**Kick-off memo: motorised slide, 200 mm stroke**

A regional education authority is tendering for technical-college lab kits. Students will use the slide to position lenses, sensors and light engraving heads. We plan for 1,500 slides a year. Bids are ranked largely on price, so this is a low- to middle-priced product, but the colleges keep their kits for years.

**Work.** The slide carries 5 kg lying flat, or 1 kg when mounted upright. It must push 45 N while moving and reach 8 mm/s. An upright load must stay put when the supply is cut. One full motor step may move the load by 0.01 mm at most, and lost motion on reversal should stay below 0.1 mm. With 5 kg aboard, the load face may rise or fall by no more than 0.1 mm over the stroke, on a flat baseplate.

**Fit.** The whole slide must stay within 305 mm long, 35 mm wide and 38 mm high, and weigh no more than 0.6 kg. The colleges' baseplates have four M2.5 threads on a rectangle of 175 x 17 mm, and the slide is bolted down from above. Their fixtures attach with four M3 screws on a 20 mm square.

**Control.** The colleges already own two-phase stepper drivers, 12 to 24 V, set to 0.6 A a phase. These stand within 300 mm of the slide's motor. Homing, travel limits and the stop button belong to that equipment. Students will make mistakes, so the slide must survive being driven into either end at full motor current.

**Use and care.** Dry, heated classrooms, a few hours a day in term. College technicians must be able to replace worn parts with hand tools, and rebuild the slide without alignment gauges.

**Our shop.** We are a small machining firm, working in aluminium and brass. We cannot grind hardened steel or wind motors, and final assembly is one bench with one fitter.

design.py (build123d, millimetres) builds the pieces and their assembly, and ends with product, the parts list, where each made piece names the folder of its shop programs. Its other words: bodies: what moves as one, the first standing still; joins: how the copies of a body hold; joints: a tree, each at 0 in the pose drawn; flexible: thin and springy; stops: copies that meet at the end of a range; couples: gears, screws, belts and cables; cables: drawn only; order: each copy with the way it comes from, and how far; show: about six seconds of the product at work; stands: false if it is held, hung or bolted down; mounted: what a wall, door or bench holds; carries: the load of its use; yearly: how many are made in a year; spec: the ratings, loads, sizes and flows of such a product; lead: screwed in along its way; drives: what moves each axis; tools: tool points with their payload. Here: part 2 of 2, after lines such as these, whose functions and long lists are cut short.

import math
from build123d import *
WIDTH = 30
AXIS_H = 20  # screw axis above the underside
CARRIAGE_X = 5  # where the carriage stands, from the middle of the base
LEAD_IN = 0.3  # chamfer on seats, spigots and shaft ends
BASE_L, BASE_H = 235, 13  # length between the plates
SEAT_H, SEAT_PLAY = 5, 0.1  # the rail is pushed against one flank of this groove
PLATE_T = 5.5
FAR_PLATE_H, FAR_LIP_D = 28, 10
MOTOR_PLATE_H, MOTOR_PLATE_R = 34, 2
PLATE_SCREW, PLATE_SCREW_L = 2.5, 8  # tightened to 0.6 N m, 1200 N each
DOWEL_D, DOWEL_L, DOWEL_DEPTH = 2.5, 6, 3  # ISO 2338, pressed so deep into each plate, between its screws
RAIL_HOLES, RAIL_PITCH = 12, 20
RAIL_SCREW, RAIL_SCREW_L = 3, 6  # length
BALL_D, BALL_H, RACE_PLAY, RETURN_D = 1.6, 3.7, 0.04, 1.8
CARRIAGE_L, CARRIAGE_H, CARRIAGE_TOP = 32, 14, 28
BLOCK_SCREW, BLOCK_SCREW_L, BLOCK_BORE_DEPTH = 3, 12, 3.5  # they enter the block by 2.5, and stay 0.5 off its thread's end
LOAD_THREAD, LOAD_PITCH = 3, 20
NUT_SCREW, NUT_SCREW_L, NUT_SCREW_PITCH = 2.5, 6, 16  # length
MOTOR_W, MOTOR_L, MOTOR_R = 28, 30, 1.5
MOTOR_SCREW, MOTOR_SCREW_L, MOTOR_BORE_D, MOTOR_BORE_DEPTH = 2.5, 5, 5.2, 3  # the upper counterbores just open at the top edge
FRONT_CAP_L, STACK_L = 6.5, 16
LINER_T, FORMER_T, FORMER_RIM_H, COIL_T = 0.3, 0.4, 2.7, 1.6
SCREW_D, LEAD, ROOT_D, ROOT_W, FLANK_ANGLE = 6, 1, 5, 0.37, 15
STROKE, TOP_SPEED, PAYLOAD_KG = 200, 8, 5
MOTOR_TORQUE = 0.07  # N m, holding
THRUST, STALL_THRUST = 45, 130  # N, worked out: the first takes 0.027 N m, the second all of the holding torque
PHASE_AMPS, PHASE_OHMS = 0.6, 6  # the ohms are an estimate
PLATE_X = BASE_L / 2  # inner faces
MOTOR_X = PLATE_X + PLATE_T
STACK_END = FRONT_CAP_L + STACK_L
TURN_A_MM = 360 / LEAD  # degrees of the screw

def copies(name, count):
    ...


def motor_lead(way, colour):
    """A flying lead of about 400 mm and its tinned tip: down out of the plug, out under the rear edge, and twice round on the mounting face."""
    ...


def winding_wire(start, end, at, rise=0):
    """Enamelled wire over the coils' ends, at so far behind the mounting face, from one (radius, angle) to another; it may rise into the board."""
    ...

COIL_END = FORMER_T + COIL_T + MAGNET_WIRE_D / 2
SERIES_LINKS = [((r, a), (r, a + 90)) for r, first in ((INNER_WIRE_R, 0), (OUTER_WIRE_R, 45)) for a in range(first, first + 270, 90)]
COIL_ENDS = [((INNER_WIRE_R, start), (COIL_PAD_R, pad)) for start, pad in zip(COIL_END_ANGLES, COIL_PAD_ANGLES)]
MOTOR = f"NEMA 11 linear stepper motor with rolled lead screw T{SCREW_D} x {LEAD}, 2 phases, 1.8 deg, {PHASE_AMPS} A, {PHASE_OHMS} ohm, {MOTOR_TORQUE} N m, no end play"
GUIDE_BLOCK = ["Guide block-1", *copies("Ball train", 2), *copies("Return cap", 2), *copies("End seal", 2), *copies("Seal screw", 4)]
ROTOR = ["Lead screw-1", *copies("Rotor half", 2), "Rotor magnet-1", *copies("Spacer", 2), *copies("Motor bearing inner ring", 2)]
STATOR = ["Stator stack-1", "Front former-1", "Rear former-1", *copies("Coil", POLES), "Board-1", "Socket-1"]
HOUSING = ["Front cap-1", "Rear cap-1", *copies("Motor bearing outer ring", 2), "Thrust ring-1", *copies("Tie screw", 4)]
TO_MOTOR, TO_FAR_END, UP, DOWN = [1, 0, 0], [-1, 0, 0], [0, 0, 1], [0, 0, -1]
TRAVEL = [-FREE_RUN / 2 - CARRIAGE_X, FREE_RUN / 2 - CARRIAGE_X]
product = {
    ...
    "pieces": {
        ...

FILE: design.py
        "Motor bearing outer ring": {"bought": MOTOR, "material": "steel", "finish": "steel", "grams": 1.7},
        "Board": {"bought": MOTOR, "material": "FR4", "finish": "green plastic", "grams": 0.2},
        "Socket": {"bought": MOTOR, "material": "PA6", "finish": "white plastic", "grams": 0.3},
        "Plug": {"bought": "JST ZH plug ZHR-6 with crimped leads, 1 A", "material": "PA6", "finish": "white plastic", "grams": 0.2},
        "Label": {"bought": "self-adhesive polyester label 60 x 30", "material": "PET", "finish": "white plastic", "grams": 0.2, "flexible": True},
        "Bearing inner ring": {"bought": "BEARING 695"},
        "Bearing outer ring": {"bought": "BEARING 695"},
        "Dowel": {"bought": f"ISO2338 {DOWEL_D}x{DOWEL_L}", "finish": "stainless steel"},
        # The socket screws below go in with medium threadlocker, which is no join of its own here
        "Rail screw": {"bought": f"ISO4762 M{RAIL_SCREW}x{RAIL_SCREW_L}", "finish": "blackened steel"},
        "Carriage screw": {"bought": f"ISO4762 M{BLOCK_SCREW}x{BLOCK_SCREW_L}", "finish": "blackened steel"},
        "Plate screw": {"bought": f"ISO4762 M{PLATE_SCREW}x{PLATE_SCREW_L}", "finish": "blackened steel"},
        "Motor screw": {"bought": f"ISO4762 M{MOTOR_SCREW}x{MOTOR_SCREW_L}", "finish": "stainless steel"},
        "Nut screw": {"bought": f"ISO10642 M{NUT_SCREW}x{NUT_SCREW_L}", "finish": "stainless steel"},
    },
    "bodies": {
        "frame": ["Base-1"],
        "screw": [*ROTOR, "Bearing inner ring-1"],  # the far bearing's ring slides on its journal, and friction turns it
        "carriage": ["Carriage-1", "Nut-1", *copies("Nut screw", 2), *copies("Carriage screw", 4), *GUIDE_BLOCK],
    },
    "joins": [
        # The motor comes with its rotor and inner rings bonded on the screw; a stall shears that by about 1 MPa
        *[[copy, "Lead screw-1", "glue"] for copy in copies("Rotor half", 2) + copies("Motor bearing inner ring", 2)],
        ["Thrust ring-1", "Rear cap-1", "glue"],  # locked in its thread once it is set
        ["Bearing outer ring-1", "Far plate-1", "press"],
        ["Dowel-1", "Motor plate-1", "press"],
        ["Dowel-2", "Far plate-1", "press"],
        ["Plug-1", "Socket-1", "press"],  # no press fit: its contacts and a friction lock hold it, and it pulls out by hand
        ["Label-1", "Stator stack-1", "glue"],
    ],
    "joints": [
        {"name": "travel", "type": "slide", "on": "frame", "moves": "carriage", "at": [CARRIAGE_X, 0, SEAT_H + BALL_H], "axis": TO_MOTOR, "range": TRAVEL},
        {"name": "screw", "type": "hinge", "on": "frame", "moves": "screw", "at": [MOTOR_X, 0, AXIS_H], "axis": TO_MOTOR, "range": [-end * TURN_A_MM for end in TRAVEL[::-1]]},
    ],
    "stops": [
        {"joint": "travel", "at": TRAVEL[0], "between": ["Carriage-1", "Far plate-1"]},
        {"joint": "travel", "at": TRAVEL[1], "between": ["Carriage-1", "Motor plate-1"]},
    ],
    "couples": [{"follows": "travel", "drive": "screw", "ratio": -1 / TURN_A_MM, "between": ["Nut-1", "Lead screw-1"]}],
    # Rated and peak are the holding torque; at top speed a stepper gives about half of it
    "drives": [{"joint": "screw", "by": ["Stator stack-1", "Rotor half-1"], "rated": MOTOR_TORQUE, "peak": MOTOR_TORQUE, "speed": TOP_SPEED * TURN_A_MM}],
    "tools": [{"on": "Carriage-1", "at": [CARRIAGE_X, 0, CARRIAGE_TOP], "payload_kg": PAYLOAD_KG}],
    # Supply: the host's two-phase chopper driver, on 12 to 24 V, set to 0.6 A a phase (3.6 V across 6 ohm). The module has no other rail.
    # Phase A: black lead, way 5, board, the four upright and level coils in series, board, way 3, green lead.
    # Phase B: red lead, way 4, board, the four slanted coils in series, board, way 2, blue lead.
    # Leads (26 AWG), plug and socket bear 1 A. The crimps grip the insulation; a tug goes through socket and shroud into the rear cap.
    # The plug faces the mounting face, so it goes in before the slide is bolted down, and the leads are parted at the driver.
    # The screw locks itself, and there is no brake, encoder or sensor. Fuse, travel limits, guards and stop button are the host's.
    "cables": [
        *[cable for way, colour in enumerate(("blue", "green", "red", "black"), 1) for cable in motor_lead(way, colour)],
        *[winding_wire(*link, FRONT_CAP_L - COIL_END) for link in SERIES_LINKS],
        *[winding_wire(*end, STACK_END + COIL_END, rise=FORMER_RIM_H - COIL_END) for end in COIL_ENDS],
    ],
    "order": [
        {"put": ["Base-1"]},
        {"put": ["Rail-1"], "from": UP, "travel": 15},
        {"put": copies("Rail screw", RAIL_HOLES), "from": UP, "travel": 15},
        {"put": GUIDE_BLOCK, "from": TO_FAR_END, "travel": 150},  # straight from its keeper
        {"group": "drive", "steps": [
            {"put": [*STATOR, *HOUSING, *ROTOR]},  # the motor, as it comes
            {"put": ["Plug-1"], "from": DOWN, "travel": 10},
            {"group": "motor end", "steps": [{"put": ["Motor plate-1"]}, {"put": ["Dowel-1"], "from": TO_FAR_END, "travel": 8}]},
            {"put": ["@motor end"], "from": TO_FAR_END, "travel": 255},
            {"put": copies("Motor screw", 4), "from": TO_FAR_END, "travel": 12},
            {"group": "carriage", "steps": [
                {"put": ["Carriage-1"]},
                {"put": ["Nut-1"], "from": TO_MOTOR, "travel": 18},
                {"put": copies("Nut screw", 2), "from": TO_MOTOR, "travel": 12},
            ]},
            {"put": ["@carriage"], "from": TO_FAR_END, "travel": 150, "lead": LEAD, "at": [CARRIAGE_X, 0, AXIS_H]},
        ]},
        # Each plate slides its dowel into the keyway and is pressed down on the ledge, which puts the screw in line with the rail
        {"put": ["@drive"], "path": [[0, 0, LEAD_IN], [DOWEL_L, 0, 0], [0, 0, 30]]},
        {"put": ["Plate screw-1", "Plate screw-2"], "from": TO_MOTOR, "travel": 40},
        {"group": "far end", "steps": [
            {"put": ["Far plate-1"]},
            {"put": ["Bearing inner ring-1", "Bearing outer ring-1"], "from": TO_MOTOR, "travel": 10},
            {"put": ["Dowel-2"], "from": TO_MOTOR, "travel": 8},
        ]},
        {"put": ["@far end"], "from": TO_FAR_END, "travel": 15},
        {"put": ["Plate screw-3", "Plate screw-4"], "from": TO_FAR_END, "travel": 15},
        {"put": copies("Carriage screw", 4), "from": UP, "travel": 20},  # last, once the screw has centred the carriage on its block
        # Then screw and rail are greased
        {"put": ["Label-1"], "from": UP, "travel": 35},
    ],
    "show": [
        {"move": {"screw": (CARRIAGE_X - STROKE / 2) * TURN_A_MM}, "seconds": 1.5},
        {"move": {"screw": (CARRIAGE_X + STROKE / 2) * TURN_A_MM}, "seconds": 3},
        {"move": {"screw": 0}, "seconds": 1.5},
    ],
    "carries": [{"on": ["Carriage-1"], "newtons": PAYLOAD_KG * 9.81}],
    "stands": False,
    "mounted": ["Base-1"],
    "spec": {
        "size": [BASE_L + 2 * PLATE_T + MOTOR_L, WIDTH, MOTOR_PLATE_H],
        "grams": 450,
        "volts": 24,  # of the host's driver, which chops it down to the set current
        "watts": 2 * PHASE_AMPS**2 * PHASE_OHMS,  # the windings' loss, which leaves through front cap, plate and base
        "mates": [["Carriage-1", f"holes {LOAD_PITCH}"], ["Carriage-1", f"M{LOAD_THREAD}"]],
        "work": [{"drive": "screw", "by": "motor", "out": "travel", "travel": STROKE, "newtons": THRUST, "rated": MOTOR_TORQUE * 1000}],
        "loads": [
            *[{"on": "Carriage-1", "newtons": STALL_THRUST, "way": way} for way in (TO_FAR_END, TO_MOTOR)],
            {"on": "Far plate-1", "newtons": STALL_THRUST, "way": TO_FAR_END, "at": [-PLATE_X, 0, FAR_PLATE_H]},
        ],
    },
}
